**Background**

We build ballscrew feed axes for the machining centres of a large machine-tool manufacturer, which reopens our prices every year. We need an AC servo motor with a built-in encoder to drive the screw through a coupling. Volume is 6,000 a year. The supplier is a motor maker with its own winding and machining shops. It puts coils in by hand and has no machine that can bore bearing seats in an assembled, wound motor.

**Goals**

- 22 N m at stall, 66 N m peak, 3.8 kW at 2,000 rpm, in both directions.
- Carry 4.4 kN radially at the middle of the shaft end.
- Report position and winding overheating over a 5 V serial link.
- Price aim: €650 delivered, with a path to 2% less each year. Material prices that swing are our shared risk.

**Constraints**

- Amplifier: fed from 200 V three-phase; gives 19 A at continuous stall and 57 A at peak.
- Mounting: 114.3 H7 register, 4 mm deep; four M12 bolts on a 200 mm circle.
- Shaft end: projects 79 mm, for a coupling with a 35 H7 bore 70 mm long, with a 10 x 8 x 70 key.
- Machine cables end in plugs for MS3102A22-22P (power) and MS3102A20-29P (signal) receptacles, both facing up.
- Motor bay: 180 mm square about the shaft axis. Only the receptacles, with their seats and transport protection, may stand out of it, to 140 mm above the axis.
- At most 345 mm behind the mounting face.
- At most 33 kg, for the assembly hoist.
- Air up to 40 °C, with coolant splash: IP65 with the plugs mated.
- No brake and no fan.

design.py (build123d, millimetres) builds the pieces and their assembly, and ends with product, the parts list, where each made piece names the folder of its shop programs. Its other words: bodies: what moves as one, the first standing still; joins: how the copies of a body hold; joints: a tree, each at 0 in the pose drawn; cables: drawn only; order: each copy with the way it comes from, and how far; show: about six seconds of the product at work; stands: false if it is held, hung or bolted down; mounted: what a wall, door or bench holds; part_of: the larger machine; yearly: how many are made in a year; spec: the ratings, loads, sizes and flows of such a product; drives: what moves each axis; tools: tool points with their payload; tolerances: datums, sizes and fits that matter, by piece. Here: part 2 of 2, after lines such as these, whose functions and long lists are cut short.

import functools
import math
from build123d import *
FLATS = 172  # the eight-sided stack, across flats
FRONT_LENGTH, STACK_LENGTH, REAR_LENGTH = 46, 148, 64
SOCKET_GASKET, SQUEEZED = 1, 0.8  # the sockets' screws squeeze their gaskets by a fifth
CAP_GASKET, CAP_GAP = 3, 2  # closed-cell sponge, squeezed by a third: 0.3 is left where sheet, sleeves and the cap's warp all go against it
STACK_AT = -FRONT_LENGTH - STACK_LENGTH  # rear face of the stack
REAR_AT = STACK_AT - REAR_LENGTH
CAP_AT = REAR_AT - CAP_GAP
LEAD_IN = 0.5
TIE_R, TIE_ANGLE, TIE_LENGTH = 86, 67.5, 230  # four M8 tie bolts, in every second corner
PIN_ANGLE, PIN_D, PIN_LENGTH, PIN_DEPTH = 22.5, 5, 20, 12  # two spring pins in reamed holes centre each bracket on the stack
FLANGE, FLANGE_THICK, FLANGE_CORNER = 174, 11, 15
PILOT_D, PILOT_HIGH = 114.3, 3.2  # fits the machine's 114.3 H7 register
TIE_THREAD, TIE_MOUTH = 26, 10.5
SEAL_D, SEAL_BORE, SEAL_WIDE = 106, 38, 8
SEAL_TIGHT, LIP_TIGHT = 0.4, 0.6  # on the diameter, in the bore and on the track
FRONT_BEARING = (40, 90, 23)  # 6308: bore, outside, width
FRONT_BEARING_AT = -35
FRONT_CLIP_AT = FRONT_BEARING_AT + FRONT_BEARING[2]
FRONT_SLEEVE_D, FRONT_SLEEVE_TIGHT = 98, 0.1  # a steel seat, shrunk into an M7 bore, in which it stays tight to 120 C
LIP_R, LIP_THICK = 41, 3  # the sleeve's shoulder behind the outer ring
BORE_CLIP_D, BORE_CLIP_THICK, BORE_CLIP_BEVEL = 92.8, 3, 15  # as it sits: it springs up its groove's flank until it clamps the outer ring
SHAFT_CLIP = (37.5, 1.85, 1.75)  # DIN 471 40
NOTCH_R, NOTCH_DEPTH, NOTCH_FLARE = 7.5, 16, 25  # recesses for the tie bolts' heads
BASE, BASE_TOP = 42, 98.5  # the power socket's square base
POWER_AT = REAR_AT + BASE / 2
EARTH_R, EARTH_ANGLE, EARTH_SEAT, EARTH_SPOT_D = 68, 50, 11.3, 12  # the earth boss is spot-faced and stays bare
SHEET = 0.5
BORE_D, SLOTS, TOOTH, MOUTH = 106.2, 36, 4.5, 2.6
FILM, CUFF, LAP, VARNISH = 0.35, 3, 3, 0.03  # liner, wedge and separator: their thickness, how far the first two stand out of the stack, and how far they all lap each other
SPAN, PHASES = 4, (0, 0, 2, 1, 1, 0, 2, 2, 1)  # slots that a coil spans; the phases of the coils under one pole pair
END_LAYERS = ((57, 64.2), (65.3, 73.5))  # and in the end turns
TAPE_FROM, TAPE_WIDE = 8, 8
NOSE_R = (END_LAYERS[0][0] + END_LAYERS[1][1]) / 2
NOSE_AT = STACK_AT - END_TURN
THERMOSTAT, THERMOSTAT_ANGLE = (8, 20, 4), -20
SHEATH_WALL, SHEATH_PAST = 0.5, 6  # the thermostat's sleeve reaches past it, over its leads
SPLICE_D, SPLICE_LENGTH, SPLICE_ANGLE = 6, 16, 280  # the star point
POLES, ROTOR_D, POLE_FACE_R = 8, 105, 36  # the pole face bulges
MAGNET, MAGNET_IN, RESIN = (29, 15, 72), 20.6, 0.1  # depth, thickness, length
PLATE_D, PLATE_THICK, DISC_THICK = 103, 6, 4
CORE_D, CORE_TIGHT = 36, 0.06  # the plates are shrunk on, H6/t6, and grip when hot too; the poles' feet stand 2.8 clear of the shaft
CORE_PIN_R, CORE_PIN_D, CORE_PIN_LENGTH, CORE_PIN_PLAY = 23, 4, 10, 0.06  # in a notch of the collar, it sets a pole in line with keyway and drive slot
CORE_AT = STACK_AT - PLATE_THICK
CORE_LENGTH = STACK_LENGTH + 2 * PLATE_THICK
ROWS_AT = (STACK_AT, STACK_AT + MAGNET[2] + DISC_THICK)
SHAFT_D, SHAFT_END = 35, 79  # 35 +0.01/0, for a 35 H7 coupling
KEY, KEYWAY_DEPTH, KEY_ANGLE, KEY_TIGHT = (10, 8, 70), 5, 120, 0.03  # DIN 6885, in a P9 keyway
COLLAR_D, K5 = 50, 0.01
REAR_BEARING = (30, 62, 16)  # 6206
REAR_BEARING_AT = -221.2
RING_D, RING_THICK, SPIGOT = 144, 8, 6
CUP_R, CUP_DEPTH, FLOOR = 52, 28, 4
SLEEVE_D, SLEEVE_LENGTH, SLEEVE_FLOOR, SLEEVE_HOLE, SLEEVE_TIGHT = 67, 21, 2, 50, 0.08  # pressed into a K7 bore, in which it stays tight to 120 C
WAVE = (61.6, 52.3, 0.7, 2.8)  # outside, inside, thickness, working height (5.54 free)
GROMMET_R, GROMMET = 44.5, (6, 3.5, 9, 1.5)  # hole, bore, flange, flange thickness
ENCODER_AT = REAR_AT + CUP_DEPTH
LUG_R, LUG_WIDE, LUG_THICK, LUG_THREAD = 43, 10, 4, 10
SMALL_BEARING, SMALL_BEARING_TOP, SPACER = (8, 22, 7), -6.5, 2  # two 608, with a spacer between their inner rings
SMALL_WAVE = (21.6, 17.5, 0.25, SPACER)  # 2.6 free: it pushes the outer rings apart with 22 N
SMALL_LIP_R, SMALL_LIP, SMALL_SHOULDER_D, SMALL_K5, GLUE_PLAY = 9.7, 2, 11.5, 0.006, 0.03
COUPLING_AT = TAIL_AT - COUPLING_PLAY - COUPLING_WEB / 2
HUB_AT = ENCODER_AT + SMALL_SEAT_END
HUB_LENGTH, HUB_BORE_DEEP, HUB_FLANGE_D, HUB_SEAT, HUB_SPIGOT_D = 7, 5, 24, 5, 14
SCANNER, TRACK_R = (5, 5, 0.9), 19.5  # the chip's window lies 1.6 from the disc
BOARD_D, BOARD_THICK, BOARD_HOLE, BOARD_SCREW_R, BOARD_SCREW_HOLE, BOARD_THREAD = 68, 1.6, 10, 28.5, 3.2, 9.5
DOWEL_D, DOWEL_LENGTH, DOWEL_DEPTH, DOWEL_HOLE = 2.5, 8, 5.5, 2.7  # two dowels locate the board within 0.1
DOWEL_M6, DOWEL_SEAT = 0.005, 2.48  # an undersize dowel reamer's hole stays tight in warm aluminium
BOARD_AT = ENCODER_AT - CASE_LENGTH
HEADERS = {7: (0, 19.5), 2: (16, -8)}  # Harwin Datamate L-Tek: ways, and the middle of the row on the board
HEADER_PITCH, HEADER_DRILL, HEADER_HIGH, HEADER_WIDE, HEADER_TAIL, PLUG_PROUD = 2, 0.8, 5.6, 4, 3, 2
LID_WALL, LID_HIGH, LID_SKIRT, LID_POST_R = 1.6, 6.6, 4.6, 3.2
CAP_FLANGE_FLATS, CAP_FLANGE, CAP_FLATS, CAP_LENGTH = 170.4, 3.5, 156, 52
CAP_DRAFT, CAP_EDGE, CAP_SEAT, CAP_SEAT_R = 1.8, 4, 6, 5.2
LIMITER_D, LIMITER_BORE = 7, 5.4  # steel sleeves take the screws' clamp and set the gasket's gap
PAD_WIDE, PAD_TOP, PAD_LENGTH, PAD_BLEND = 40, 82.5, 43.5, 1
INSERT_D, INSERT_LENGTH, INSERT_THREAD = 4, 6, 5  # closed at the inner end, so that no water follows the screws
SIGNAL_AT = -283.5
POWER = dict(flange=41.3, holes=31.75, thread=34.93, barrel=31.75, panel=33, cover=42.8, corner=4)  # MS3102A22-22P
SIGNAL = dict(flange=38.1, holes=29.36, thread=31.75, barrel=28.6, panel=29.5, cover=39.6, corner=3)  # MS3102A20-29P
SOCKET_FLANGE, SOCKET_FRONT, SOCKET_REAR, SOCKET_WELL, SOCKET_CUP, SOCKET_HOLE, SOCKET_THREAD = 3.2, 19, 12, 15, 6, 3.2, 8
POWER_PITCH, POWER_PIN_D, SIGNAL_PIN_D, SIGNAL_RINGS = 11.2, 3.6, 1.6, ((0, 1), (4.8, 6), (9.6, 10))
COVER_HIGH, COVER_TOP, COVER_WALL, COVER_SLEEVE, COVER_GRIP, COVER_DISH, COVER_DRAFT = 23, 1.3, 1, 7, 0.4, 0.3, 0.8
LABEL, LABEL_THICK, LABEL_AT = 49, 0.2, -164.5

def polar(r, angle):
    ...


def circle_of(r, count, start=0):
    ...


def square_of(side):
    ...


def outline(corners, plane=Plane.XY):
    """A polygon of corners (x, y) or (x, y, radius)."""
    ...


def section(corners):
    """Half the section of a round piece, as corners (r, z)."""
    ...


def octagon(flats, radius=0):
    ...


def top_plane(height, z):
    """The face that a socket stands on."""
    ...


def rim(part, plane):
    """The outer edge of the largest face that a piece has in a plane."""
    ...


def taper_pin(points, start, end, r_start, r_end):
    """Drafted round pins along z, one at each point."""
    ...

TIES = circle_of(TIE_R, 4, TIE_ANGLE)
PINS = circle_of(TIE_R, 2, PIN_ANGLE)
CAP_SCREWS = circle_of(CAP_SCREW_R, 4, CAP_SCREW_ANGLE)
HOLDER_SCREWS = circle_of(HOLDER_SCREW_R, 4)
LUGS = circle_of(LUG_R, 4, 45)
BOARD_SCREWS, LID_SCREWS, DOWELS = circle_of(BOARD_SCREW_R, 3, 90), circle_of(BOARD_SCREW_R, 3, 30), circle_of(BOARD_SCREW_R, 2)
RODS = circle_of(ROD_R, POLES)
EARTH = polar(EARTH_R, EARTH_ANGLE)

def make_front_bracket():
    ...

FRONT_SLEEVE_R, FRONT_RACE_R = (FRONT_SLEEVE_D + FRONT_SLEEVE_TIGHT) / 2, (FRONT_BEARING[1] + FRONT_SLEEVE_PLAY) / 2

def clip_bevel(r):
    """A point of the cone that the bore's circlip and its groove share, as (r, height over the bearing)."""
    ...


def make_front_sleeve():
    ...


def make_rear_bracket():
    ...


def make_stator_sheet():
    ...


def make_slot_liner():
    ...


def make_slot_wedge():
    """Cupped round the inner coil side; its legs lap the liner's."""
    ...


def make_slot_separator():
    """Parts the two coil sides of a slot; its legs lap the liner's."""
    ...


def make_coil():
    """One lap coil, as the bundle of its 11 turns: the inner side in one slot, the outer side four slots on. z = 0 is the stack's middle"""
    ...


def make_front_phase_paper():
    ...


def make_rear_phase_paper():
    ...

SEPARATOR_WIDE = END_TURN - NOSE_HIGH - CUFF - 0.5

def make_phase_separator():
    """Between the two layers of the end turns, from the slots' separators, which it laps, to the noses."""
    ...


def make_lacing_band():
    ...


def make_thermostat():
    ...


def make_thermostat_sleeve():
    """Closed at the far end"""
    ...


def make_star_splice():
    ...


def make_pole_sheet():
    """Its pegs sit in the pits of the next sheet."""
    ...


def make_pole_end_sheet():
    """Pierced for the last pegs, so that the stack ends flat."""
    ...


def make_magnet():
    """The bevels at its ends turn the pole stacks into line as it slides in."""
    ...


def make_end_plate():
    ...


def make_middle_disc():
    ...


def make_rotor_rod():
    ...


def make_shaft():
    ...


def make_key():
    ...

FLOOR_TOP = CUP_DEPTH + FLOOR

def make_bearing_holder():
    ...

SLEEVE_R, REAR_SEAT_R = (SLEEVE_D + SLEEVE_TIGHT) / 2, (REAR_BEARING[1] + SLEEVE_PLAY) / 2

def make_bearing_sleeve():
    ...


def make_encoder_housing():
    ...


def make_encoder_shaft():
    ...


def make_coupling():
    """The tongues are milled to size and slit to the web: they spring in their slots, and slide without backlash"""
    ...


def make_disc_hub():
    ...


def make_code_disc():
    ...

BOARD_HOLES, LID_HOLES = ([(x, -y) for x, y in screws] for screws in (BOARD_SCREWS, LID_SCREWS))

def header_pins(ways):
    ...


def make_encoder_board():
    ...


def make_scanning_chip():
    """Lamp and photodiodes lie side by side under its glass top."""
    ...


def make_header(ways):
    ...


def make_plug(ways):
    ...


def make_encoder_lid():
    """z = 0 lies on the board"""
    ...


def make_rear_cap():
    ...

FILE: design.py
# ---- Gaskets, covers and label
CAP_GASKET_OUTLINE, CAP_GASKET_D, CAP_GASKET_HOLE = octagon(CAP_FLANGE_FLATS - 1, 3), RING_D + 2, LIMITER_D + 0.8


def make_cap_gasket():
    with BuildPart() as gasket:
        extrude(outline(CAP_GASKET_OUTLINE), amount=CAP_GASKET, dir=(0, 0, 1))
        Hole(CAP_GASKET_D / 2)
        with Locations(*CAP_SCREWS):
            Hole(CAP_GASKET_HOLE / 2)
    return gasket.part


def rounded_square(side, radius):
    return [(x, y, radius) for x, y in square_of(side)]


def gasket_outline(socket):
    return rounded_square(socket["holes"] + 9.8, 3)


def gasket_hole(socket):
    return socket["barrel"] + 0.4


def socket_gasket(socket):
    with BuildPart() as gasket:
        extrude(outline(gasket_outline(socket)), amount=SOCKET_GASKET, dir=(0, 0, 1))
        Hole(gasket_hole(socket) / 2)
        with Locations(*square_of(socket["holes"])):
            Hole(SOCKET_HOLE / 2)
    return gasket.part


def make_power_gasket():
    return socket_gasket(POWER)


def make_signal_gasket():
    return socket_gasket(SIGNAL)


def shipping_cover(socket):
    """A square hood that stands on the socket's flange; a short sleeve inside grips the thread."""
    side, grip, under = socket["cover"], (socket["thread"] - COVER_GRIP) / 2, COVER_HIGH - COVER_TOP
    with BuildPart() as room:
        with BuildSketch():
            RectangleRounded(side - 2 * COVER_WALL, side - 2 * COVER_WALL, socket["corner"] - COVER_WALL)
        extrude(amount=under, taper=COVER_DRAFT)
        fillet(room.faces().sort_by(Axis.Z)[-1].edges(), 0.5)
    with BuildPart() as cover:
        with BuildSketch():
            RectangleRounded(side, side, socket["corner"])
        extrude(amount=COVER_HIGH, taper=COVER_DRAFT)
        fillet(cover.faces().sort_by(Axis.Z)[-1].edges(), 1.5)
        add(room.part, mode=Mode.SUBTRACT)
        low = under - COVER_SLEEVE
        revolve(section([(grip - 0.1, under), (grip, low + 3.6), (grip, low + 0.8), (grip + 0.4, low), (grip + COVER_WALL - 0.1, low), (grip + COVER_WALL + 0.05, under)]), Axis.Z)
        add(taper_pin([(0, 0)], COVER_HIGH, COVER_HIGH - COVER_DISH, grip - 0.5, grip - 1), mode=Mode.SUBTRACT)
    return cover.part


def make_power_cover():
    return shipping_cover(POWER)


def make_signal_cover():
    return shipping_cover(SIGNAL)


LABEL_OUTLINE = rounded_square(LABEL, 1)


def make_label():
    with BuildPart() as label:
        extrude(outline(LABEL_OUTLINE), amount=LABEL_THICK, dir=(0, 0, 1))
    return label.part


# ---- Bought parts
POWER_PINS = square_of(POWER_PITCH)  # A, D, C, B of arrangement 22-22: A and D (earth) lie to the rear, on either side of the key
SIGNAL_PINS = [p for r, count in SIGNAL_RINGS for p in circle_of(r, count, 90)]
SOCKET_TOP = SOCKET_FLANGE + SOCKET_FRONT


def make_socket_shell(socket):
    """Box-mounting receptacle, under its cover; z = 0 is the back of its flange"""
    r, bore = socket["thread"] / 2, socket["barrel"] / 2 - 1.2
    with BuildPart() as shell:
        extrude(outline(rounded_square(socket["flange"], 4)), amount=SOCKET_FLANGE, dir=(0, 0, 1))
        revolve(section([(0, -SOCKET_REAR), (socket["barrel"] / 2, -SOCKET_REAR), (socket["barrel"] / 2, SOCKET_FLANGE), (r - 1, SOCKET_FLANGE), (r - 1, SOCKET_FLANGE + 2),
                         (r, SOCKET_FLANGE + 3), (r, SOCKET_TOP - 1), (r - 1, SOCKET_TOP), (0, SOCKET_TOP)]), Axis.Z)
        Hole(bore)
        with Locations((0, bore, SOCKET_TOP - SOCKET_WELL)):
            Box(2, 2.4, SOCKET_WELL - 1, align=(Align.CENTER, Align.CENTER, Align.MIN))  # keys the plug
        with Locations(*square_of(socket["holes"])):
            Hole(SOCKET_HOLE / 2)
    return shell.part


def make_socket_insert(socket, pins, d):
    """The insulator with its pins and their solder cups"""
    with BuildPart() as insert:
        with BuildSketch(Plane.XY.offset(-SOCKET_REAR)):
            Circle(socket["barrel"] / 2 - 1.2)
        extrude(amount=SOCKET_REAR + SOCKET_TOP - SOCKET_WELL)
        with BuildSketch(Plane.XY.offset(-SOCKET_REAR - SOCKET_CUP)):
            with Locations(*pins):
                Circle(d / 2)
        extrude(amount=SOCKET_CUP + SOCKET_REAR + SOCKET_TOP - 3)
        chamfer(insert.edges().group_by(Axis.Z)[-1], d / 4)
    return insert.part


def make_oil_seal():
    """Rubber on a steel case, with a sprung lip and a dust lip; z = 0 is the air side, which is grooved."""
    r, out, w, mark = (SEAL_BORE - LIP_TIGHT) / 2, (SEAL_D + SEAL_TIGHT) / 2, -SEAL_WIDE, 0.4
    with BuildPart() as seal:
        revolve(section([(out - 0.8, 0), (out, -0.8), (out, w), (out - 2.5, w), (out - 2.5, -2.5), (r + 9, -2.5), (r + 7, -5), (r + 3, -5), (r + 3, w + 0.5), (r + 1.2, w + 0.5),
                         (r, w + 1.8), (r + 1.4, -4.2), (r, -2.2), (r, -1.7), (r + 2.5, -3.2), (r + 6, -3.2), (r + 7.5, 0)]), Axis.Z)
        with BuildSketch():
            for ring in (49, 41, 32):
                Circle(ring + mark)
                Circle(ring - mark, mode=Mode.SUBTRACT)
            for middle, count, start in ((45, 12, 8), (36.5, 10, 5)):
                with PolarLocations(middle, count, start):
                    Rectangle(6, 3 * mark)
        extrude(amount=-mark, mode=Mode.SUBTRACT)
    return seal.part


def make_inner_ring(bore, outside, wide):
    r, land = bore / 2, bore / 2 + (outside - bore) * 0.16
    with BuildPart() as ring:
        revolve(section([(r, 0, wide / 20), (land, 0), (land, wide), (r, wide, wide / 20)]), Axis.Z)
        with Locations((0, 0, wide / 2)):
            Torus((bore + outside) / 4, (outside - bore) * 0.15 + 0.02, mode=Mode.SUBTRACT)  # the raceway
    return ring.part


def make_outer_ring(bore, outside, wide):
    """With its balls, cage and seals as one"""
    r, land, seal, sunk = outside / 2, outside / 2 - (outside - bore) * 0.13, bore / 2 + (outside - bore) * 0.16 + 0.05, wide / 25
    with BuildPart() as ring:
        revolve(section([(r, 0, wide / 20), (r, wide, wide / 20), (land, wide), (land, wide - sunk), (seal, wide - sunk), (seal, sunk), (land, sunk), (land, 0)]), Axis.Z)
        with Locations((0, 0, wide / 2)):
            Torus((bore + outside) / 4, (outside - bore) * 0.15)  # the balls' track
    return ring.part


def make_bore_circlip():
    r, wide, lug, gap = BORE_CLIP_D / 2, 7.6, 8.6, 12
    with BuildPart() as clip:
        with BuildSketch():
            Circle(r)
            with Locations((0, -0.2 * wide)):
                Circle(r - 0.8 * wide, mode=Mode.SUBTRACT)
            with Locations((0, -r)):
                Rectangle(gap + 16, 2 * lug + 2)
            Circle(r, mode=Mode.INTERSECT)
            Rectangle(gap, 2 * r, align=(Align.CENTER, Align.MAX), mode=Mode.SUBTRACT)
            with Locations(*[(side * (gap / 2 + 4), lug - r - 2) for side in (-1, 1)]):
                Circle(1.75, mode=Mode.SUBTRACT)
        extrude(amount=BORE_CLIP_THICK)
        revolve(section([clip_bevel(LIP_R), clip_bevel(r + 1), (r + 1, 2 * BORE_CLIP_THICK)]), Axis.Z, mode=Mode.SUBTRACT)
    return clip.part


def make_shaft_circlip():
    r, wide, lug, gap = SHAFT_CLIP[0] / 2, 4.4, 6, 5.6
    with BuildPart() as clip:
        with BuildSketch():
            with Locations((0, 0.2 * wide)):
                Circle(r + 0.8 * wide)
            Rectangle(gap + 10, r + lug, align=(Align.CENTER, Align.MAX))
            Circle(r + lug, mode=Mode.INTERSECT)
            Circle(r, mode=Mode.SUBTRACT)
            Rectangle(gap, r + 2 * lug, align=(Align.CENTER, Align.MAX), mode=Mode.SUBTRACT)
            with Locations(*[(side * (gap / 2 + 2.5), -r - 2.8) for side in (-1, 1)]):
                Circle(1.25, mode=Mode.SUBTRACT)
        extrude(amount=SHAFT_CLIP[2])
    return clip.part


def make_wave_washer(outside, inside, thick, high):
    def rim(d):
        return Edge.make_spline([(*polar(d / 2, a), (high - thick) / 2 * (1 + math.cos(math.radians(3 * a)))) for a in range(0, 360, 10)], periodic=True)
    with BuildPart() as washer:
        extrude(Face.make_surface_from_curves(rim(inside), rim(outside)), amount=thick, dir=(0, 0, 1))
    return washer.part


def make_spring_pin(d, length):
    with BuildPart() as pin:
        Cylinder(d / 2, length)
        chamfer(pin.edges().filter_by(GeomType.CIRCLE), 0.5)
        Hole(0.3 * d)
        Box(0.6, d, length, align=(Align.CENTER, Align.MAX, Align.CENTER), mode=Mode.SUBTRACT)
    return pin.part


def make_board_dowel():
    with BuildPart() as dowel:
        Cylinder((DOWEL_D + DOWEL_M6) / 2, DOWEL_LENGTH, align=(Align.CENTER, Align.CENTER, Align.MAX))
        chamfer(dowel.edges().filter_by(GeomType.CIRCLE), 0.3)
    return dowel.part


def make_bearing_spacer():
    with BuildPart() as spacer:
        Cylinder(SMALL_SHOULDER_D / 2, SPACER, align=(Align.CENTER, Align.CENTER, Align.MIN))
        Hole(SMALL_BEARING[0] / 2 + 0.05)
    return spacer.part


def make_grommet():
    hole, bore, flange, thick = GROMMET
    with BuildPart() as grommet:
        revolve(section([(bore / 2, -thick, 0.4), (flange / 2, -thick, 0.8), (flange / 2, 0), (hole / 2, 0), (hole / 2, FLOOR), (flange / 2, FLOOR),
                         (flange / 2, FLOOR + thick, 0.8), (bore / 2, FLOOR + thick, 0.4)]), Axis.Z)
    return grommet.part


LUG_PALM, LUG_TUBE, LUG_REACH, LOCK_THICK = 1.7, 4.8, 15.75, 0.6  # ring terminal and its serrated washers


def make_earth_lug():
    with BuildPart() as lug:
        with BuildSketch():
            Circle(4.25)
            Rectangle(LUG_REACH - 6, LUG_TUBE - 1, align=(Align.MIN, Align.CENTER))
            Circle(2.65, mode=Mode.SUBTRACT)
        extrude(amount=LUG_PALM)
        with BuildSketch(Plane.YZ.offset(LUG_REACH)):
            with Locations((0, LUG_TUBE / 2 + 0.1)):
                Circle(LUG_TUBE / 2)
        extrude(amount=-7)
    return lug.part


def make_lock_washer():
    with BuildPart() as washer:
        Cylinder(5, LOCK_THICK, align=(Align.CENTER, Align.CENTER, Align.MIN))
        Hole(2.65)
    return washer.part


def make_insert():
    """Its knurl, 4.6 across, is melted into the wall and drawn at the hole's size"""
    with BuildPart() as insert:
        Cylinder(INSERT_D / 2, INSERT_LENGTH, align=(Align.CENTER, Align.CENTER, Align.MAX))
        Hole(1.5, INSERT_THREAD)
    return insert.part


def make_limiter():
    """A split sleeve that springs out into its hole."""
    with BuildPart() as limiter:
        Cylinder(LIMITER_D / 2 + 0.03, CAP_SEAT + CAP_GAP, align=(Align.CENTER, Align.CENTER, Align.MAX))
        chamfer(limiter.edges().filter_by(GeomType.CIRCLE), 0.2)
        Hole(LIMITER_BORE / 2)
        Box(0.5, LIMITER_D, 3 * CAP_SEAT, align=(Align.CENTER, Align.MAX, Align.CENTER), mode=Mode.SUBTRACT)
    return limiter.part


def make_screw(d, length, pan=False):
    """ISO 4762 socket screw, or ISO 7045 pan head."""
    head, high, key = {3: (5.6, 2.4, 0)}[d] if pan else {3: (5.5, 3, 2.5), 4: (7, 4, 3), 5: (8.5, 5, 4), 8: (13, 8, 6)}[d]
    with BuildPart() as screw:
        revolve(section([(0, -length), (0.4 * d, -length), (d / 2, 0.1 * d - length), (d / 2, 0), (head / 2, 0), (head / 2, high, 1.2 if pan else d / 10), (0, high)]), Axis.Z)
        with BuildSketch(Plane.XY.offset(high)):
            if pan:
                Rectangle(3, 0.7)
                Rectangle(0.7, 3)
            else:
                RegularPolygon(key / 2, 6, major_radius=False)
        extrude(amount=-0.55 * high, mode=Mode.SUBTRACT)
    return screw.part


# ---- Places in the product: the shaft lies along +x, the flange stands on the floor
MOTOR = Location(Plane((0, 0, FLANGE / 2), x_dir=(0, 1, 0), z_dir=(1, 0, 0)))
OVER = Rot(180, 0, 0)
SLOT_ANGLES = [360 * k / SLOTS for k in range(SLOTS)]
POLE_ANGLES = [360 * k / POLES for k in range(POLES)]
STATOR_SHEETS, PEGGED_SHEETS = round(STACK_LENGTH / SHEET), round(MAGNET[2] / SHEET) - 1
PAPER_ANGLES = [360 * (k + 0.5) / SLOTS for k in range(SLOTS) if PHASES[k % len(PHASES)] != PHASES[(k + 1) % len(PHASES)]]
STACK_MIDDLE = STACK_AT + STACK_LENGTH / 2
EARTH_TURN = -45  # the lug points away from the socket, into its lead's loop


def at(z, point=(0, 0), turn=0):
    return MOTOR * Pos(*point, z) * Rot(0, 0, turn)


def on_rotor(z, point=(0, 0), turn=0):
    return MOTOR * Rot(0, 0, KEY_ANGLE) * Pos(*point, z) * Rot(0, 0, turn)


ON_BASE = MOTOR * Location(top_plane(BASE_TOP, POWER_AT))
ON_PAD = MOTOR * Location(top_plane(PAD_TOP, SIGNAL_AT))
ON_BOARD = at(BOARD_AT) * OVER * Pos(0, 0, BOARD_THICK)
ON_NOSES = at(NOSE_AT - SHEATH_WALL - THERMOSTAT[2] / 2, polar(NOSE_R, THERMOSTAT_ANGLE), THERMOSTAT_ANGLE)

if __name__ == "__main__":
    stator_sheet, liner, wedge, slot_separator, coil = make_stator_sheet(), make_slot_liner(), make_slot_wedge(), make_slot_separator(), make_coil()
    separator, front_paper, rear_paper, band = make_phase_separator(), make_front_phase_paper(), make_rear_phase_paper(), make_lacing_band()
    pole_sheet, pole_end_sheet, magnet, rod, end_plate = make_pole_sheet(), make_pole_end_sheet(), make_magnet(), make_rotor_rod(), make_end_plate()
    spring_pin, insert, limiter, lock_washer, dowel = make_spring_pin(PIN_D, PIN_LENGTH), make_insert(), make_limiter(), make_lock_washer(), make_board_dowel()
    small_inner, small_outer = make_inner_ring(*SMALL_BEARING), make_outer_ring(*SMALL_BEARING)
    tie_bolt, power_screw, signal_screw = make_screw(8, TIE_LENGTH), make_screw(3, 10, pan=True), make_screw(3, 8, pan=True)
    holder_screw, cap_screw, encoder_screw, board_screw, lid_screw = make_screw(5, 20), make_screw(5, 16), make_screw(4, 12), make_screw(3, 8), make_screw(3, 16)
    small_at = (HUB_AT, HUB_AT + SMALL_BEARING[2] + SPACER)
    assembly = Compound(children=[
        at(0) * make_front_bracket(),  # Front bracket-1
        at(0) * make_front_sleeve(),  # Front sleeve-1
        at(REAR_AT) * make_rear_bracket(),  # Rear bracket-1
        *[at(STACK_AT + k * SHEET) * stator_sheet for k in range(STATOR_SHEETS)],  # Stator sheet
        *[at(STACK_MIDDLE, turn=a) * liner for a in SLOT_ANGLES],  # Slot liner
        *[at(STACK_MIDDLE, turn=a) * wedge for a in SLOT_ANGLES],  # Slot wedge
        *[at(STACK_MIDDLE, turn=a) * slot_separator for a in SLOT_ANGLES],  # Slot separator
        *[at(STACK_MIDDLE, turn=a) * coil for a in SLOT_ANGLES],  # Coil
        *[at(STACK_MIDDLE, turn=a) * front_paper for a in PAPER_ANGLES],  # Front phase paper
        *[at(STACK_MIDDLE, turn=a) * rear_paper for a in PAPER_ANGLES],  # Rear phase paper
        *[at(STACK_MIDDLE + end * (STACK_LENGTH / 2 + CUFF + SEPARATOR_WIDE / 2)) * separator for end in (1, -1)],  # Phase separator
        *[at(STACK_MIDDLE + end * (STACK_LENGTH / 2 + TAPE_FROM + TAPE_WIDE / 2)) * band for end in (1, -1)],  # Lacing band
        ON_NOSES * make_thermostat(),  # Thermostat-1
        ON_NOSES * make_thermostat_sleeve(),  # Thermostat sleeve-1
        at(NOSE_AT, polar(NOSE_R, SPLICE_ANGLE), SPLICE_ANGLE) * make_star_splice(),  # Star splice-1
        *[at(z, p) * spring_pin for z in (-FRONT_LENGTH, STACK_AT) for p in PINS],  # Spring pin
        *[at(REAR_AT + NOTCH_DEPTH, p) * OVER * tie_bolt for p in TIES],  # Tie bolt
        at(REAR_AT + EARTH_SEAT + LOCK_THICK, EARTH, EARTH_TURN) * make_earth_lug(),  # Earth lug-1
        *[at(REAR_AT + EARTH_SEAT + z, EARTH) * lock_washer for z in (0, LOCK_THICK + LUG_PALM)],  # Earth washer
        at(REAR_AT + EARTH_SEAT + LUG_PALM + 2 * LOCK_THICK, EARTH) * make_screw(5, 12),  # Earth screw-1
        on_rotor(0) * make_shaft(),  # Shaft-1
        on_rotor(SHAFT_END, (SHAFT_D / 2 - KEYWAY_DEPTH, 0)) * make_key(),  # Key-1
        *[on_rotor(z) * end_plate for z in (CORE_AT, -FRONT_LENGTH)],  # End plate
        on_rotor(STACK_AT + MAGNET[2]) * make_middle_disc(),  # Middle disc-1
        *[on_rotor(CORE_AT, p) * rod for p in RODS],  # Rotor rod
        on_rotor(FRONT_BEARING_AT - LEAD_IN - CORE_PIN_LENGTH / 2, (CORE_PIN_R, 0), 90) * make_spring_pin(CORE_PIN_D, CORE_PIN_LENGTH),  # Core pin-1
        *[on_rotor(z + k * SHEET, turn=a) * pole_sheet for z in ROWS_AT for a in POLE_ANGLES for k in range(PEGGED_SHEETS)],  # Pole sheet
        *[on_rotor(z + PEGGED_SHEETS * SHEET, turn=a) * pole_end_sheet for z in ROWS_AT for a in POLE_ANGLES],  # Pole end sheet
        *[on_rotor(z, polar(MAGNET_IN, a + 180 / POLES), a + 180 / POLES) * magnet for z in ROWS_AT for a in POLE_ANGLES],  # Magnet
        at(FRONT_BEARING_AT) * make_inner_ring(*FRONT_BEARING),  # Front bearing inner ring-1
        at(FRONT_BEARING_AT) * make_outer_ring(*FRONT_BEARING),  # Front bearing outer ring-1
        at(FRONT_CLIP_AT) * make_bore_circlip(),  # Bore circlip-1
        at(FRONT_CLIP_AT) * make_shaft_circlip(),  # Shaft circlip-1
        at(PILOT_HIGH) * make_oil_seal(),  # Oil seal-1
        at(REAR_BEARING_AT) * make_inner_ring(*REAR_BEARING),  # Rear bearing inner ring-1
        at(REAR_BEARING_AT) * make_outer_ring(*REAR_BEARING),  # Rear bearing outer ring-1
        at(REAR_AT) * make_bearing_holder(),  # Bearing holder-1
        at(REAR_AT + FLOOR_TOP) * make_bearing_sleeve(),  # Bearing sleeve-1
        at(REAR_AT + FLOOR_TOP + SLEEVE_FLOOR) * make_wave_washer(*WAVE),  # Wave washer-1
        at(ENCODER_AT, (GROMMET_R, 0)) * make_grommet(),  # Grommet-1
        *[at(REAR_AT - RING_THICK, p) * OVER * holder_screw for p in HOLDER_SCREWS],  # Holder screw
        on_rotor(COUPLING_AT) * make_coupling(),  # Coupling-1
        at(ENCODER_AT) * make_encoder_housing(),  # Encoder housing-1
        *[at(ENCODER_AT - LUG_THICK, p) * OVER * encoder_screw for p in LUGS],  # Encoder screw
        *[at(z) * small_inner for z in small_at],  # Encoder bearing inner ring
        *[at(z) * small_outer for z in small_at],  # Encoder bearing outer ring
        at(HUB_AT + SMALL_BEARING[2]) * make_bearing_spacer(),  # Bearing spacer-1
        at(HUB_AT + SMALL_BEARING[2]) * make_wave_washer(*SMALL_WAVE),  # Encoder wave washer-1
        on_rotor(ENCODER_AT + SMALL_BEARING_TOP, turn=90) * make_encoder_shaft(),  # Encoder shaft-1
        on_rotor(HUB_AT) * make_disc_hub(),  # Disc hub-1
        on_rotor(HUB_AT - HUB_SEAT) * make_code_disc(),  # Code disc-1
        on_rotor(HUB_AT - HUB_LENGTH) * OVER * make_screw(4, 10),  # Hub screw-1
        *[at(BOARD_AT + DOWEL_DEPTH, p) * dowel for p in DOWELS],  # Board dowel
        at(BOARD_AT) * OVER * make_encoder_board(),  # Encoder board-1
        at(BOARD_AT) * OVER * Pos(0, -TRACK_R) * make_scanning_chip(),  # Scanning chip-1
        *[ON_BOARD * Pos(*p) * board_screw for p in BOARD_HOLES],  # Board screw
        ON_BOARD * Pos(*HEADERS[7]) * make_header(7),  # Signal header-1
        ON_BOARD * Pos(*HEADERS[7]) * make_plug(7),  # Signal plug-1
        ON_BOARD * Pos(*HEADERS[2]) * make_header(2),  # Thermostat header-1
        ON_BOARD * Pos(*HEADERS[2]) * make_plug(2),  # Thermostat plug-1
        ON_BOARD * make_encoder_lid(),  # Encoder lid-1
        *[ON_BOARD * Pos(*p, LID_HIGH) * lid_screw for p in LID_HOLES],  # Lid screw
        at(REAR_AT - CAP_GASKET) * make_cap_gasket(),  # Cap gasket-1
        at(CAP_AT) * make_rear_cap(),  # Rear cap-1
        *[at(REAR_AT, p) * limiter for p in CAP_SCREWS],  # Cap sleeve
        *[at(CAP_AT - CAP_SEAT, p) * OVER * cap_screw for p in CAP_SCREWS],  # Cap screw
        ON_BASE * make_power_gasket(),  # Power gasket-1
        ON_BASE * Pos(0, 0, SQUEEZED) * make_socket_shell(POWER),  # Power socket-1
        ON_BASE * Pos(0, 0, SQUEEZED) * make_socket_insert(POWER, POWER_PINS, POWER_PIN_D),  # Power contacts-1
        *[ON_BASE * Pos(*p, SQUEEZED + SOCKET_FLANGE) * power_screw for p in square_of(POWER["holes"])],  # Power socket screw
        ON_BASE * Pos(0, 0, SQUEEZED + SOCKET_FLANGE) * make_power_cover(),  # Power cover-1
        *[ON_PAD * Pos(*p) * insert for p in square_of(SIGNAL["holes"])],  # Insert
        ON_PAD * make_signal_gasket(),  # Signal gasket-1
        ON_PAD * Pos(0, 0, SQUEEZED) * make_socket_shell(SIGNAL),  # Signal socket-1
        ON_PAD * Pos(0, 0, SQUEEZED) * make_socket_insert(SIGNAL, SIGNAL_PINS, SIGNAL_PIN_D),  # Signal contacts-1
        *[ON_PAD * Pos(*p, SQUEEZED + SOCKET_FLANGE) * signal_screw for p in square_of(SIGNAL["holes"])],  # Signal socket screw
        ON_PAD * Pos(0, 0, SQUEEZED + SOCKET_FLANGE) * make_signal_cover(),  # Signal cover-1
        MOTOR * Location(top_plane(FLATS / 2, LABEL_AT)) * make_label(),  # Label-1
    ])


def copies(name, count, first=1):
    return [f"{name}-{k}" for k in range(first, first + count)]


def spot(x, y, z, way):
    """A cable's point and direction, from the motor's axes into the product's."""
    return ["frame", [z, x, y + FLANGE / 2], [way[2], way[0], way[1]]]


def cable(d, colour, *through):
    return {"d": d, "finish": f"{colour} plastic", "through": list(through)}


def made(folder, material, finish, **more):
    return {"folder": folder, "material": material, "finish": finish, **more}


def bought(name, material, finish, grams, **more):
    return {"bought": name, "material": material, "finish": finish, "grams": grams, **more}


def tapped(d, pitch, points, start, end):
    return [{"male": False, "d": d, "pitch": pitch, "from": [x, y, start], "to": [x, y, end]} for x, y in points]


def limits(d, z, size):
    """The limits of a diameter on the piece's axis: an ISO band on the size as drawn, or [under, over]."""
    return {"at": [0, 0, z], "d": d, "size": size}


def put(names, way=None, travel=0):
    return {"put": [names] if isinstance(names, str) else names, **({"from": way, "travel": travel} if way else {})}


def wound(name):
    return {"put": [name], "in_place": "wound"}


def rings(name, k=1):
    return [f"{name} inner ring-{k}", f"{name} outer ring-{k}"]

def pole_stack(k):
    """The sheets of one pole stack, from its end sheet on."""
    return [f"Pole end sheet-{k + 1}", *copies("Pole sheet", PEGGED_SHEETS, 1 + k * PEGGED_SHEETS)[::-1]]


def pole_row(row):
    """Each stack leaves the stamping die locked together. A nest holds the eight of a row in line and threads them on the rods; then the magnets slide in."""
    first, *rest = map(list, zip(*POLE_STACKS[row * POLES:(row + 1) * POLES]))
    return [{"group": f"pole row {row + 1}", "steps": [put(first), *[put(sheets, BEHIND, 1) for sheets in rest]]}, put(f"@pole row {row + 1}", AHEAD, CORE_LENGTH),
            put(copies("Magnet", POLES, 1 + POLES * row), AHEAD, CORE_LENGTH)]


AHEAD, BEHIND, ABOVE = [1, 0, 0], [-1, 0, 0], [0, 0, 1]
BACK, UP = (0, 0, -1), (0, 1, 0)
POLE_STACKS = [pole_stack(k) for k in range(2 * POLES)]
MIDDLE_SHEET = f"Stator sheet-{STATOR_SHEETS // 2}"
LEAD_D, JUMPER_D, WIRE_D = 3.4, 2.6, 1.2  # 3.5 mm2 and the coils' own wires, both in varnished glass sleeving; 0.2 mm2
SENSOR_WIRE_D = 1.6  # the thermostat's leads: PTFE wire in a second sleeve, 3 kV
LOOP, LOOP_ANGLE = 23, 145  # the width of the leads' slack loops, and where those of the phases lie
EARTH_CROSSING_R = 64  # the earth lead passes under the socket's middle, between the leads of A and B
POWER_CUPS = {pin: (x, BASE_TOP + SQUEEZED - SOCKET_REAR - SOCKET_CUP, POWER_AT - y) for pin, (x, y) in zip("ADCB", POWER_PINS)}
SIGNAL_CUPS = [(x, PAD_TOP + SQUEEZED - SOCKET_REAR - SOCKET_CUP, SIGNAL_AT - y) for x, y in sorted(SIGNAL_PINS[:7])]
PLUG_AT = BOARD_AT - BOARD_THICK - HEADER_HIGH - PLUG_PROUD
CONTACTS = {ways: [(x + u, -y, PLUG_AT) for u, _ in header_pins(ways)] for ways, (x, y) in HEADERS.items()}


def on_end_turns(angle, lift, turn, aside=0, along=0):
    """A wire that lies on the rear end turns; turn: 1 if it runs anticlockwise."""
    (x, y), (u, v) = polar(NOSE_R + aside, angle), polar(1, angle + 90)
    return spot(x + along * u, y + along * v, NOSE_AT - lift, (turn * u, turn * v, 0))


def jumper(first, last, phase):
    """The sleeved wire from one coil's nose to the next of its phase, round the outside of the end turns."""
    def beside(slot, lift):
        angle = 360 * slot / SLOTS
        return spot(*polar(END_LAYERS[1][1] + lift, angle), NOSE_AT + 1.5 + (JUMPER_D + 0.1) * phase, (*polar(1, angle + 90), 0))
    return cable(JUMPER_D, "brown", beside(first + 0.1, 0), *[beside(slot, JUMPER_D / 2 + 0.5) for slot in range(first + 1, last, 2)], beside(last - 0.1, 0))


# The twelve coils of a phase form a ring; its lead and the star point, opposite each other, part it into two parallel paths.
phase_coils = [[k for k in range(SLOTS) if PHASES[k % len(PHASES)] == phase] for phase in range(3)]
jumpers = [jumper(first, last, phase) for phase, coils in enumerate(phase_coils) for first, last in zip(coils, coils[1:] + [coils[0] + SLOTS])]


def loop(r, angle, z, turn, drop):
    """A lead's slack, a half turn in the rear bay: the socket can be lifted out and soldered in the open."""
    apex = angle + turn * math.degrees(abs(drop) / 2 / r)
    return [spot(*polar(r, angle), z, (*polar(turn, angle + 90), 0)), spot(*polar(r, apex), z + drop / 2, (0, 0, math.copysign(1, drop))),
            spot(*polar(r, angle), z + drop, (*polar(-turn, angle + 90), 0))]


def phase_lead(colour, start, aside, pin):
    """Laced to the end turns as far as its loop."""
    laced = [on_end_turns(angle, LEAD_D / 2 if angle > start else 1, 1, aside) for angle in range(start, LOOP_ANGLE - 10, 30)]
    return cable(LEAD_D, colour, *laced, *loop(NOSE_R + aside, LOOP_ANGLE, NOSE_AT - LEAD_D / 2, 1, -LOOP), spot(*POWER_CUPS[pin], UP))


phase_leads = [phase_lead("red", 70, -4.5, "A"), phase_lead("white", 100, 0, "B"), phase_lead("black", 130, 4.5, "C")]
LUG_END = [a + b for a, b in zip(EARTH, polar(LUG_REACH, EARTH_TURN))]
earth_lead = cable(LEAD_D, "green", *loop(math.hypot(*LUG_END), math.degrees(math.atan2(*LUG_END[::-1])), REAR_AT + EARTH_SEAT + LOCK_THICK + LUG_TUBE / 2, -1, LOOP),
                   spot(0, EARTH_CROSSING_R, POWER_AT, (-1, 1, -0.5)), spot(*POWER_CUPS["D"], UP))
star_leads = [cable(LEAD_D, "white", on_end_turns(SPLICE_ANGLE + 30 * side, LEAD_D / 2, -side), on_end_turns(SPLICE_ANGLE, SPLICE_D / 2 - 0.5, -side, along=side * SPLICE_LENGTH / 2))
              for side in (-1, 1)]
thermostat_wires = [cable(SENSOR_WIRE_D, "yellow", *[on_end_turns(THERMOSTAT_ANGLE, SHEATH_WALL + THERMOSTAT[2] / 2, 1, -side, THERMOSTAT[1] / 2 + past) for past in (0, SHEATH_PAST + 1)],
                          spot(GROMMET_R + 8, side, NOSE_AT - 1.5, (-1, 0, 0)), spot(GROMMET_R, side, ENCODER_AT + FLOOR + 1, BACK), spot(GROMMET_R, side, PLUG_AT, BACK),
                          spot(31, 4 + side, PLUG_AT - 13, (-1, 0.3, 0)), spot(*contact, (0, 0, 1))) for side, contact in zip((-0.85, 0.85), CONTACTS[2])]
signal_wires = [cable(WIRE_D, colour, spot(*contact, BACK), spot(0.7 * contact[0] - 6, 0, SIGNAL_AT - 6, (-0.3, 1, 0)),
                      spot(0.7 * contact[0] - 8, 32, SIGNAL_AT - 4, (0.3, 1, 0.1)), spot(*cup, UP))
                for colour, contact, cup in zip(("red", "black", "blue", "white", "orange", "grey", "green"), CONTACTS[7], SIGNAL_CUPS)]

product = {
    "name": "AC servo motor, 22 N m, 2000 rpm",
    "yearly": 6000,
    "pieces": {
        # Both brackets are heat-treated to T6 before they are machined, and the mounting face and the pilot stay bare
        "Front bracket": made("front_bracket", "aluminium A356", "black paint", threads=tapped(8, 1.25, TIES, 0, -TIE_THREAD)),
        "Front sleeve": made("front_sleeve", "steel C45", "bright steel"),
        "Rear bracket": made("rear_bracket", "aluminium A356", "black paint"),
        # Only the outside of the finished stack is painted, together with the brackets
        "Stator sheet": made("stator_sheet", "electrical steel M400-50A", "black paint", inside="steel"),
        # Liners, wedges and separators are class F polyester laminate, folded from the roll and not drawn as channels
        "Slot liner": made("slot_liner", "PET", "white plastic"),
        "Slot wedge": made("slot_wedge", "PET", "white plastic"),
        "Slot separator": made("slot_separator", "PET", "white plastic"),
        # Only the wire is bought: the maker winds the coils on forms and draws them in through the slots' mouths
        "Coil": bought("enamelled copper winding wire 3 x 0.9, grade 2, class F, 11 turns", "copper", "copper", 88),
        "Front phase paper": bought("varnished glass cloth, doubled, class F", "fabric", "white fabric", 0.15),
        "Rear phase paper": bought("varnished glass cloth, doubled, class F", "fabric", "white fabric", 0.15),
        "Phase separator": bought("glass cloth tape 16 wide, class F", "fabric", "white fabric", 3),
        "Lacing band": bought("glass lacing tape 8 wide, class F", "fabric", "white fabric", 3),
        # Its own insulating cap, the sleeve and the doubly insulated leads are the reinforced insulation between winding and encoder (IEC 61800-5-1), tested at 3 kV.
        "Thermostat": bought("bimetal winding thermostat 140 C, opens when hot, 250 V, gold contacts, in an insulating cap for 2 kV", "steel", "white plastic", 3),
        "Thermostat sleeve": bought("closed-end heat-shrink sleeve, PVDF, 0.5 wall, 175 C, 4 kV", "PET", "clear", 0.6),
        "Star splice": bought("insulated crimp splice 10 mm2", "copper", "white plastic", 4),
        "Spring pin": bought("slotted spring pin ISO 8752 5 x 20, heavy duty", "spring steel", "oiled spring steel", 1.8),
        "Tie bolt": bought(f"socket head tie bolt M8 x {TIE_LENGTH}, class 10.9", "steel", "blackened steel", 97,
                           threads=[{"male": True, "d": 8, "pitch": 1.25, "from": [0, 0, 28 - TIE_LENGTH], "to": [0, 0, -TIE_LENGTH]}]),
        "Earth lug": bought("bare ring terminal 4 mm2, M5", "copper", "tin", 1.5),
        "Earth washer": bought("serrated lock washer DIN 6798 A 5.3", "spring steel", "zinc steel", 0.3),
        "Earth screw": {"bought": "ISO4762 M5x12"},
        "Shaft": made("shaft", "steel C45", "bright steel"),
        "Key": bought("parallel key DIN6885 AB 10 x 8 x 70, steel C45", "steel C45", "bright steel", 43),
        "End plate": made("end_plate", "stainless steel 304", "stainless steel"),
        "Middle disc": made("middle_disc", "stainless steel 304", "stainless steel"),
        "Rotor rod": made("rotor_rod", "steel C45", "bright steel"),
        "Core pin": bought("slotted spring pin ISO 8752 4 x 10, heavy duty, stainless", "stainless steel", "stainless steel", 0.6),
        "Pole sheet": made("pole_sheet", "electrical steel M400-50A", "steel"),
        "Pole end sheet": made("pole_end_sheet", "electrical steel M400-50A", "steel"),
        "Magnet": bought("ferrite block magnet 72 x 29 x 15, Br 0.41 T, HcJ 300 kA/m", "ferrite", "dark grey paint", 153),
        "Front bearing inner ring": bought("ball bearing 6308-2RS C3 40 x 90 x 23", "steel", "bright steel", 215),
        "Front bearing outer ring": bought("ball bearing 6308-2RS C3 40 x 90 x 23", "steel", "bright steel", 420),
        "Bore circlip": bought("bevelled bore circlip JB 90 x 3, for a groove of 94 with a 15 degree flank", "spring steel", "blackened spring steel", 37, flexible=True),
        "Shaft circlip": bought("shaft circlip DIN 471 40 x 1.75, groove 37.5 x 1.85", "spring steel", "blackened spring steel", 6, flexible=True),
        "Oil seal": bought("rotary shaft seal 38 x 106 x 8, type AS, nbr", "rubber", "#3c3e42 rubber", 75),  # a size that the seal's maker moulds for this flange
        "Rear bearing inner ring": bought("ball bearing 6206-2RS C3 30 x 62 x 16", "steel", "bright steel", 70),
        "Rear bearing outer ring": bought("ball bearing 6206-2RS C3 30 x 62 x 16", "steel", "bright steel", 130),
        "Bearing holder": made("bearing_holder", "aluminium A380", "aluminium"),
        "Bearing sleeve": made("bearing_sleeve", "steel C45", "bright steel"),
        "Wave washer": bought("wave spring washer for bearing 6206, 61.6 x 52.3 x 0.7, 120 N", "spring steel", "bright steel", 4.6),
        "Grommet": bought("rubber grommet for a 6 mm hole, 6 x 3.5, 4 mm panel", "rubber", "black rubber", 0.3, flexible=True),
        "Holder screw": {"bought": "ISO4762 M5x20", "finish": "blackened steel"},
        # The coupling is as hot as the shaft's tail, about 110 C, and runs with a film of PFPE grease. Its tongues are gauged to 0.02 either way, its slots to 0.01.
        "Coupling": made("coupling", "PPSU", "black plastic"),
        "Encoder housing": made("encoder_housing", "aluminium A380", "aluminium"),
        "Encoder screw": {"bought": "ISO4762 M4x12"},
        "Encoder bearing inner ring": {"bought": "BEARING 608"},
        "Encoder bearing outer ring": {"bought": "BEARING 608"},
        "Bearing spacer": bought("ground spacer ring 8.1 x 11.5 x 2", "steel", "bright steel", 0.8),
        "Encoder wave washer": bought("wave spring washer for bearing 608, 21.6 x 17.5 x 0.25, 22 N", "spring steel", "bright steel", 0.25),
        "Encoder shaft": made("encoder_shaft", "stainless steel 303", "stainless steel"),
        "Disc hub": made("disc_hub", "aluminium 6061-T6", "aluminium"),
        "Code disc": bought("glass code disc 46 x 14.2 x 1, reflective fine and absolute tracks", "glass", "chrome", 3.8),
        "Hub screw": {"bought": "ISO4762 M4x10"},
        "Board dowel": bought("dowel pin ISO 8734 2.5 m6 x 8", "steel", "bright steel", 0.3),
        # At 22 N m in air of 40 C the frame and the encoder reach about 100 C; all that the board carries is made for 125 C.
        "Encoder board": made("encoder_board", "FR4", "green plastic"),
        "Scanning chip": bought("reflective optical encoder chip iC-PZ205, optoQFN32 5 x 5 with LED and glass window, 5 V, 125 C", "glass", "clear", 0.06),
        "Board screw": {"bought": "ISO4762 M3x8"},
        "Signal header": bought("Harwin Datamate L-Tek header, 7 pins, 3 A, 125 C", "PPS-GF40", "black plastic", 0.6),
        "Signal plug": bought("Harwin Datamate L-Tek plug with 7 contacts, 3 A, 125 C", "PPS-GF40", "black plastic", 0.6),
        "Thermostat header": bought("Harwin Datamate L-Tek header, 2 pins, 3 A, 125 C", "PPS-GF40", "black plastic", 0.2),
        "Thermostat plug": bought("Harwin Datamate L-Tek plug with 2 contacts, 3 A, 125 C", "PPS-GF40", "black plastic", 0.2),
        "Encoder lid": made("encoder_lid", "PBT-GF30", "black plastic"),
        "Lid screw": {"bought": "ISO4762 M3x16"},
        "Cap gasket": made("cap_gasket", "foam", "black rubber"),  # closed-cell nitrile sponge
        "Rear cap": made("rear_cap", "PBT-GF30", "#c4242b plastic"),
        "Cap sleeve": bought("split compression limiter for M5, 5.4 x 7 x 8", "spring steel", "zinc steel", 0.9),
        "Cap screw": {"bought": "ISO4762 M5x16", "finish": "blackened steel"},
        "Power gasket": made("power_gasket", "rubber NBR", "black rubber"),
        "Power socket": bought("receptacle MS3102A22-22P, 4 pins, 500 V 46 A", "aluminium", "black paint", 26),
        "Power contacts": bought("receptacle MS3102A22-22P, 4 pins, 500 V 46 A", "brass", "silver", 34),
        "Power socket screw": {"bought": "ISO7045 M3x10", "finish": "blackened steel"},
        # Both covers are translucent
        "Power cover": made("power_cover", "LDPE", "#d2d4d6 plastic", flexible=True),
        "Insert": bought("knurled heat-set insert M3 x 6, closed end", "brass", "brass", 0.4, threads=tapped(3, 0.5, [(0, 0)], 0, -INSERT_THREAD)),
        "Signal gasket": made("signal_gasket", "rubber NBR", "black rubber"),
        "Signal socket": bought("receptacle MS3102A20-29P, 17 pins, 500 V 13 A", "aluminium", "black paint", 22),
        "Signal contacts": bought("receptacle MS3102A20-29P, 17 pins, 500 V 13 A", "brass", "silver", 26),
        "Signal socket screw": {"bought": "ISO7045 M3x8", "finish": "blackened steel"},
        "Signal cover": made("signal_cover", "LDPE", "#d2d4d6 plastic", flexible=True),
        "Label": made("label", "PET", "#d8d8d4 plastic"),
    },
    "bodies": {
        "frame": ["Front bracket-1"],
        "rotor": ["Shaft-1", "Key-1", *copies("End plate", 2), "Middle disc-1", "Core pin-1", *copies("Rotor rod", POLES), *sum(POLE_STACKS, []), *copies("Magnet", 2 * POLES),
                  "Front bearing inner ring-1", "Rear bearing inner ring-1", "Shaft circlip-1", "Coupling-1", "Encoder shaft-1", *copies("Encoder bearing inner ring", 2),
                  "Bearing spacer-1", "Disc hub-1", "Code disc-1", "Hub screw-1"],
    },
    # Both bearing sleeves, and all screws but the earth screw and the lid's, go in with locking compound, which is not listed; the tie bolts are drawn to 12 N m, 7.5 kN each
    "joins": [
        # The stack is built to its length within 0.25, with a sheet more or less.
        # A laser seam runs down each of the stack's eight corners, flush under the paint. It joins every sheet metal to metal, and the spring pins earth the stack to both brackets.
        *[[f"Stator sheet-{k}", f"Stator sheet-{k + 1}", "weld"] for k in range(1, STATOR_SHEETS)],
        *[[liner, MIDDLE_SHEET, "glue"] for liner in copies("Slot liner", SLOTS)],
        *[[f"Coil-{k + 1}", f"Slot wedge-{(k - SPAN // 2) % SLOTS + 1}", "glue"] for k in range(SLOTS)],
        *[[f"Coil-{k + 1}", f"Slot liner-{(k + SPAN // 2) % SLOTS + 1}", "glue"] for k in range(SLOTS)],
        *[[f"Coil-{k + 1}", f"Slot separator-{(k + SPAN // 2) % SLOTS + 1}", "glue"] for k in range(SLOTS)],
        *[[f"{end} phase paper-{k}", f"Coil-{math.ceil(a * SLOTS / 360)}", "glue"] for end in ("Front", "Rear") for k, a in enumerate(PAPER_ANGLES, 1)],
        *[[f"{name}-{k}", "Coil-1", "tie"] for name in ("Phase separator", "Lacing band") for k in (1, 2)],
        ["Thermostat-1", "Thermostat sleeve-1", "glue"], ["Thermostat sleeve-1", f"Coil-{THERMOSTAT_ANGLE % 360 * SLOTS // 360 + 1}", "glue"],
        ["Star splice-1", f"Coil-{SPLICE_ANGLE * SLOTS // 360 + 1}", "glue"],
        *[[f"Spring pin-{k}", bracket, "press"] for k, bracket in enumerate(2 * ["Front bracket-1"] + 2 * ["Rear bracket-1"], 1)],
        # The rotor core is impregnated with class H epoxy, cured on a mandrel, and shrunk on the shaft at 190 C.
        *[[a, b, "glue"] for stack in POLE_STACKS for a, b in zip(stack, stack[1:])],
        *[[stack[-1], "End plate-1", "glue"] for stack in POLE_STACKS[:POLES]],
        *[[stack[0], "End plate-2", "glue"] for stack in POLE_STACKS[POLES:]],
        *[[f"Magnet-{k}", f"End plate-{1 + (k > POLES)}", "glue"] for k in range(1, 2 * POLES + 1)],
        *[[rod, plate, "press"] for rod in copies("Rotor rod", POLES) for plate in copies("End plate", 2)],
        *[[name, "Shaft-1", "press"] for name in ("End plate-1", "End plate-2", "Middle disc-1", "Key-1", "Front bearing inner ring-1", "Rear bearing inner ring-1")],
        ["Core pin-1", "End plate-2", "press"], ["Front sleeve-1", "Front bracket-1", "press"], ["Oil seal-1", "Front bracket-1", "press"], ["Bearing sleeve-1", "Bearing holder-1", "press"],
        ["Bore circlip-1", "Front sleeve-1", "snap"], ["Shaft circlip-1", "Shaft-1", "snap"],
        # The glue sets with the wave washer's preload on the rings.
        *[[ring, "Encoder housing-1", "glue"] for ring in copies("Encoder bearing outer ring", 2)],
        *[[ring, "Encoder shaft-1", "press"] for ring in copies("Encoder bearing inner ring", 2)],
        # The coupling is joined to nothing: it is shut in between the two shafts, keyed by its tongues, and slides.
        ["Code disc-1", "Disc hub-1", "glue"], *[[dowel, "Encoder housing-1", "press"] for dowel in copies("Board dowel", 2)],
        ["Scanning chip-1", "Encoder board-1", "solder"], ["Signal header-1", "Encoder board-1", "solder"], ["Thermostat header-1", "Encoder board-1", "solder"],
        ["Signal plug-1", "Signal header-1", "press"], ["Thermostat plug-1", "Thermostat header-1", "press"],  # held by their latches
        *[[insert, "Rear cap-1", "press"] for insert in copies("Insert", 4)],  # set in with heat
        *[[sleeve, "Rear cap-1", "press"] for sleeve in copies("Cap sleeve", 4)],
        ["Power cover-1", "Power socket-1", "press"], ["Signal cover-1", "Signal socket-1", "press"],
        ["Label-1", f"Stator sheet-{round((LABEL_AT - STACK_AT) / SHEET)}", "glue"],
    ],
    "tolerances": {
        "Shaft": {"features": [
            limits(SHAFT_D, SHAFT_END / 2, [0, 0.01]),
            limits(SHAFT_CLIP[0], FRONT_CLIP_AT + SHAFT_CLIP[1] / 2, "h12"),  # DIN 471
            limits(FRONT_BEARING[0] + K5, FRONT_BEARING_AT + FRONT_BEARING[2] / 2, [-0.008, 0.003]),  # 40 k5
            limits(CORE_D + CORE_TIGHT, STACK_MIDDLE, [-0.012, 0.004]),  # 36 t6
            limits(REAR_BEARING[0] + K5, REAR_BEARING_AT + REAR_BEARING[2] / 2, [-0.008, 0.001])]},  # 30 k5
        "End plate": {"features": [limits(CORE_D, PLATE_THICK / 2, "H6")]},
        "Middle disc": {"features": [limits(CORE_D, DISC_THICK / 2, "H6")]},
        "Front bracket": {"features": [limits(PILOT_D, PILOT_HIGH / 2, [-0.025, 0]), limits(FRONT_SLEEVE_D, FRONT_CLIP_AT, [-0.035, 0])]},  # 98 M7
        "Front sleeve": {"features": [limits(2 * FRONT_SLEEVE_R, FRONT_CLIP_AT, [0, 0.035])]},
        "Bearing holder": {"features": [limits(SLEEVE_D, FLOOR_TOP + SLEEVE_LENGTH / 2, [-0.021, 0.009])]},  # 67 K7
        "Bearing sleeve": {"features": [limits(2 * SLEEVE_R, SLEEVE_LENGTH / 2, [0, 0.03]), limits(2 * REAR_SEAT_R, SLEEVE_LENGTH / 2, [0, 0.02])]},
    },
    "joints": [{"name": "shaft", "type": "hinge", "on": "frame", "moves": "rotor", "at": [0, 0, FLANGE / 2], "axis": AHEAD}],
    # With 66 turns a phase and the magnets at 100 C (Br 0.35 T) the motor gives 1.18 N m/A: 22.4 N m at 19 A, and with the teeth saturating 68 N m at the amplifier's
    # limit of 57 A, 22 degrees advanced. At 2,000 rpm it gives 18 N m, 3.8 kW. A phase has 0.138 ohm, 0.19 hot: 200 W at stall, 55 K on the frame.
    "drives": [{"joint": "shaft", "by": ["Coil-1", "Magnet-1"], "rated": 22, "peak": 66, "speed": 12000, "brake": False}],
    "tools": [{"on": "Shaft-1", "at": [SHAFT_END / 2, 0, FLANGE / 2], "payload_kg": 450}],  # nothing is carried: this is the rated radial load of 4.4 kN
    # Rails, both from the amplifier in the machine's cabinet, which limits the current and whose contactor the stop button opens:
    #   three-phase, 157 V 15 A at the rated point, 19 A at stall, 57 A peak: power socket A, B, C - phase leads - coils and jumpers - star splice; D - earth lead - rear bracket
    #   5 V 0.3 A: signal socket - seven wires (5 V, 0 V, data pair, request pair, shield) - encoder board, which makes 3.3 V for its chips
    #   the thermostat's two wires reach an input of the encoder board. There is no brake and no fan.
    "cables": [*phase_leads, *jumpers, earth_lead, *star_leads, *thermostat_wires, *signal_wires],
    "order": [
        put("Front bracket-1"),
        put("Front sleeve-1", AHEAD, 45),
        put(copies("Spring pin", 2), BEHIND, 15),
        {"group": "stator", "steps": [
            put("Stator sheet-1"), *[put(sheet, AHEAD, 10) for sheet in copies("Stator sheet", STATOR_SHEETS - 1, 2)],
            # Separators and wedges are drawn in together with the two layers of coils
            *[put(copies(name, SLOTS), BEHIND, CORE_LENGTH) for name in ("Slot liner", "Slot separator", "Slot wedge")], *map(wound, copies("Coil", SLOTS)),
            *map(wound, copies("Phase separator", 2) + copies("Front phase paper", len(PAPER_ANGLES)) + copies("Rear phase paper", len(PAPER_ANGLES)) + copies("Lacing band", 2)),
            {"group": "thermostat", "steps": [put("Thermostat sleeve-1"), put("Thermostat-1", [0, *polar(1, THERMOSTAT_ANGLE + 90)], 30)]},
            put("@thermostat", BEHIND, 10), put("Star splice-1", BEHIND, 10)]},
        put("@stator", BEHIND, 40),
        {"group": "rear end", "steps": [put("Rear bracket-1"), put(copies("Spring pin", 2, 3), AHEAD, 15), put("Earth washer-1", AHEAD, 60), put("Earth lug-1", AHEAD, 60),
                                       put("Earth washer-2", AHEAD, 60), put("Earth screw-1", AHEAD, 70)]},
        put("@rear end", BEHIND, 40),
        put(copies("Tie bolt", 4), BEHIND, TIE_LENGTH + 20),
        put(rings("Front bearing"), AHEAD, 45),
        put("Bore circlip-1", AHEAD, 20),
        {"group": "core", "steps": [
            put("End plate-1"), put(copies("Rotor rod", POLES), AHEAD, 15), *pole_row(0), put("Middle disc-1", AHEAD, 90), *pole_row(1), put("End plate-2", AHEAD, 15),
            put("Core pin-1", AHEAD, 10)]},
        {"group": "holder", "steps": [put("Bearing holder-1"), put("Bearing sleeve-1", AHEAD, 30), put("Wave washer-1", AHEAD, 30), put("Grommet-1", BEHIND, 50)]},
        {"group": "rotor", "steps": [put("Shaft-1"), put("@core", BEHIND, 190), put(rings("Rear bearing"), BEHIND, 30), put("@holder", BEHIND, 40)]},
        # The rotor is carried by its holder and by a guide mandrel in the shaft's end thread, which runs in the front bearing before the magnets reach the stack.
        # The mandrel then draws the shaft home against the inner ring, so that no force passes through the balls, while the holder's spigot enters the bracket.
        put("@rotor", BEHIND, 345),
        put(copies("Holder screw", 4), BEHIND, 25),
        put("Shaft circlip-1", AHEAD, 100),
        put("Oil seal-1", AHEAD, 90),
        put("Power gasket-1", ABOVE, 10),
        put(["Power socket-1", "Power contacts-1"], ABOVE, 25),
        put(copies("Power socket screw", 4), ABOVE, 30),
        put("Coupling-1", BEHIND, 50),
        {"group": "spindle", "steps": [
            put("Encoder shaft-1"), put(rings("Encoder bearing", 2), BEHIND, 30), put(["Bearing spacer-1", "Encoder wave washer-1"], BEHIND, 20),
            put(rings("Encoder bearing", 1), BEHIND, 20)]},
        {"group": "board", "steps": [put("Encoder board-1"), put("Scanning chip-1", AHEAD, 5), put(["Signal header-1", "Thermostat header-1"], BEHIND, 10)]},
        {"group": "encoder", "steps": [
            put("Encoder housing-1"), put(copies("Board dowel", 2), BEHIND, 10), put("@spindle", AHEAD, 35), put("Disc hub-1", BEHIND, 20), put("Hub screw-1", BEHIND, 20),
            # The disc goes on last. As the spindle turns in its own bearings under a microscope, the tracks are centred within 0.003 and their zero is turned
            # into line with the drive slot; then ultraviolet light sets the glue.
            put("Code disc-1", BEHIND, 15),
            put("@board", BEHIND, 15), put(copies("Board screw", 3), BEHIND, 15), put("Encoder lid-1", BEHIND, 20), put(copies("Lid screw", 3), BEHIND, 25)]},
        # Core pin, drive slots and disc put the encoder's zero on a pole, whichever way round the coupling and the four lugs lie. At the final test direct current
        # from A to B pulls the rotor into line, and what error is left is stored in the encoder over its serial link, as the commutation offset.
        put("@encoder", BEHIND, 50),
        put(copies("Encoder screw", 4), BEHIND, 50),
        put(["Signal plug-1", "Thermostat plug-1"], BEHIND, 15),
        put("Cap gasket-1", BEHIND, 20),
        {"group": "cap", "steps": [
            put("Rear cap-1"), put(copies("Cap sleeve", 4), AHEAD, 10), put(copies("Insert", 4), ABOVE, 10), put("Signal gasket-1", ABOVE, 10),
            put(["Signal socket-1", "Signal contacts-1"], ABOVE, 25), put(copies("Signal socket screw", 4), ABOVE, 30)]},
        put("@cap", BEHIND, 30),
        put(copies("Cap screw", 4), BEHIND, 65),
        put("Key-1", [0, *polar(1, KEY_ANGLE)], 15),
        put("Label-1", ABOVE, 10),
        put(["Power cover-1", "Signal cover-1"], ABOVE, 30),
    ],
    "show": [{"move": {"shaft": 90}, "seconds": 0.8}, {"move": {"shaft": 180}, "seconds": 0.8}, {"move": {"shaft": 1080}, "seconds": 2.2, "steady": True}, {"move": {"shaft": 0}, "seconds": 2.2}],
    "stands": False,
    "mounted": ["Front bracket-1"],
    "part_of": "machine tool feed axis",
    "spec": {
        "size": [391, FLANGE, 213], "grams": 29000, "volts": 200, "watts": 3800, "ip": 65,  # IP65 with the plugs mated
        "mates": [["Front bracket-1", "PCD 200"]],
        "loads": [{"on": "Shaft-1", "newtons": 4400, "way": [0, 0, -1], "at": [SHAFT_END / 2, 0, FLANGE / 2]}, {"joint": "shaft", "newton_metres": 66}],
    },
}
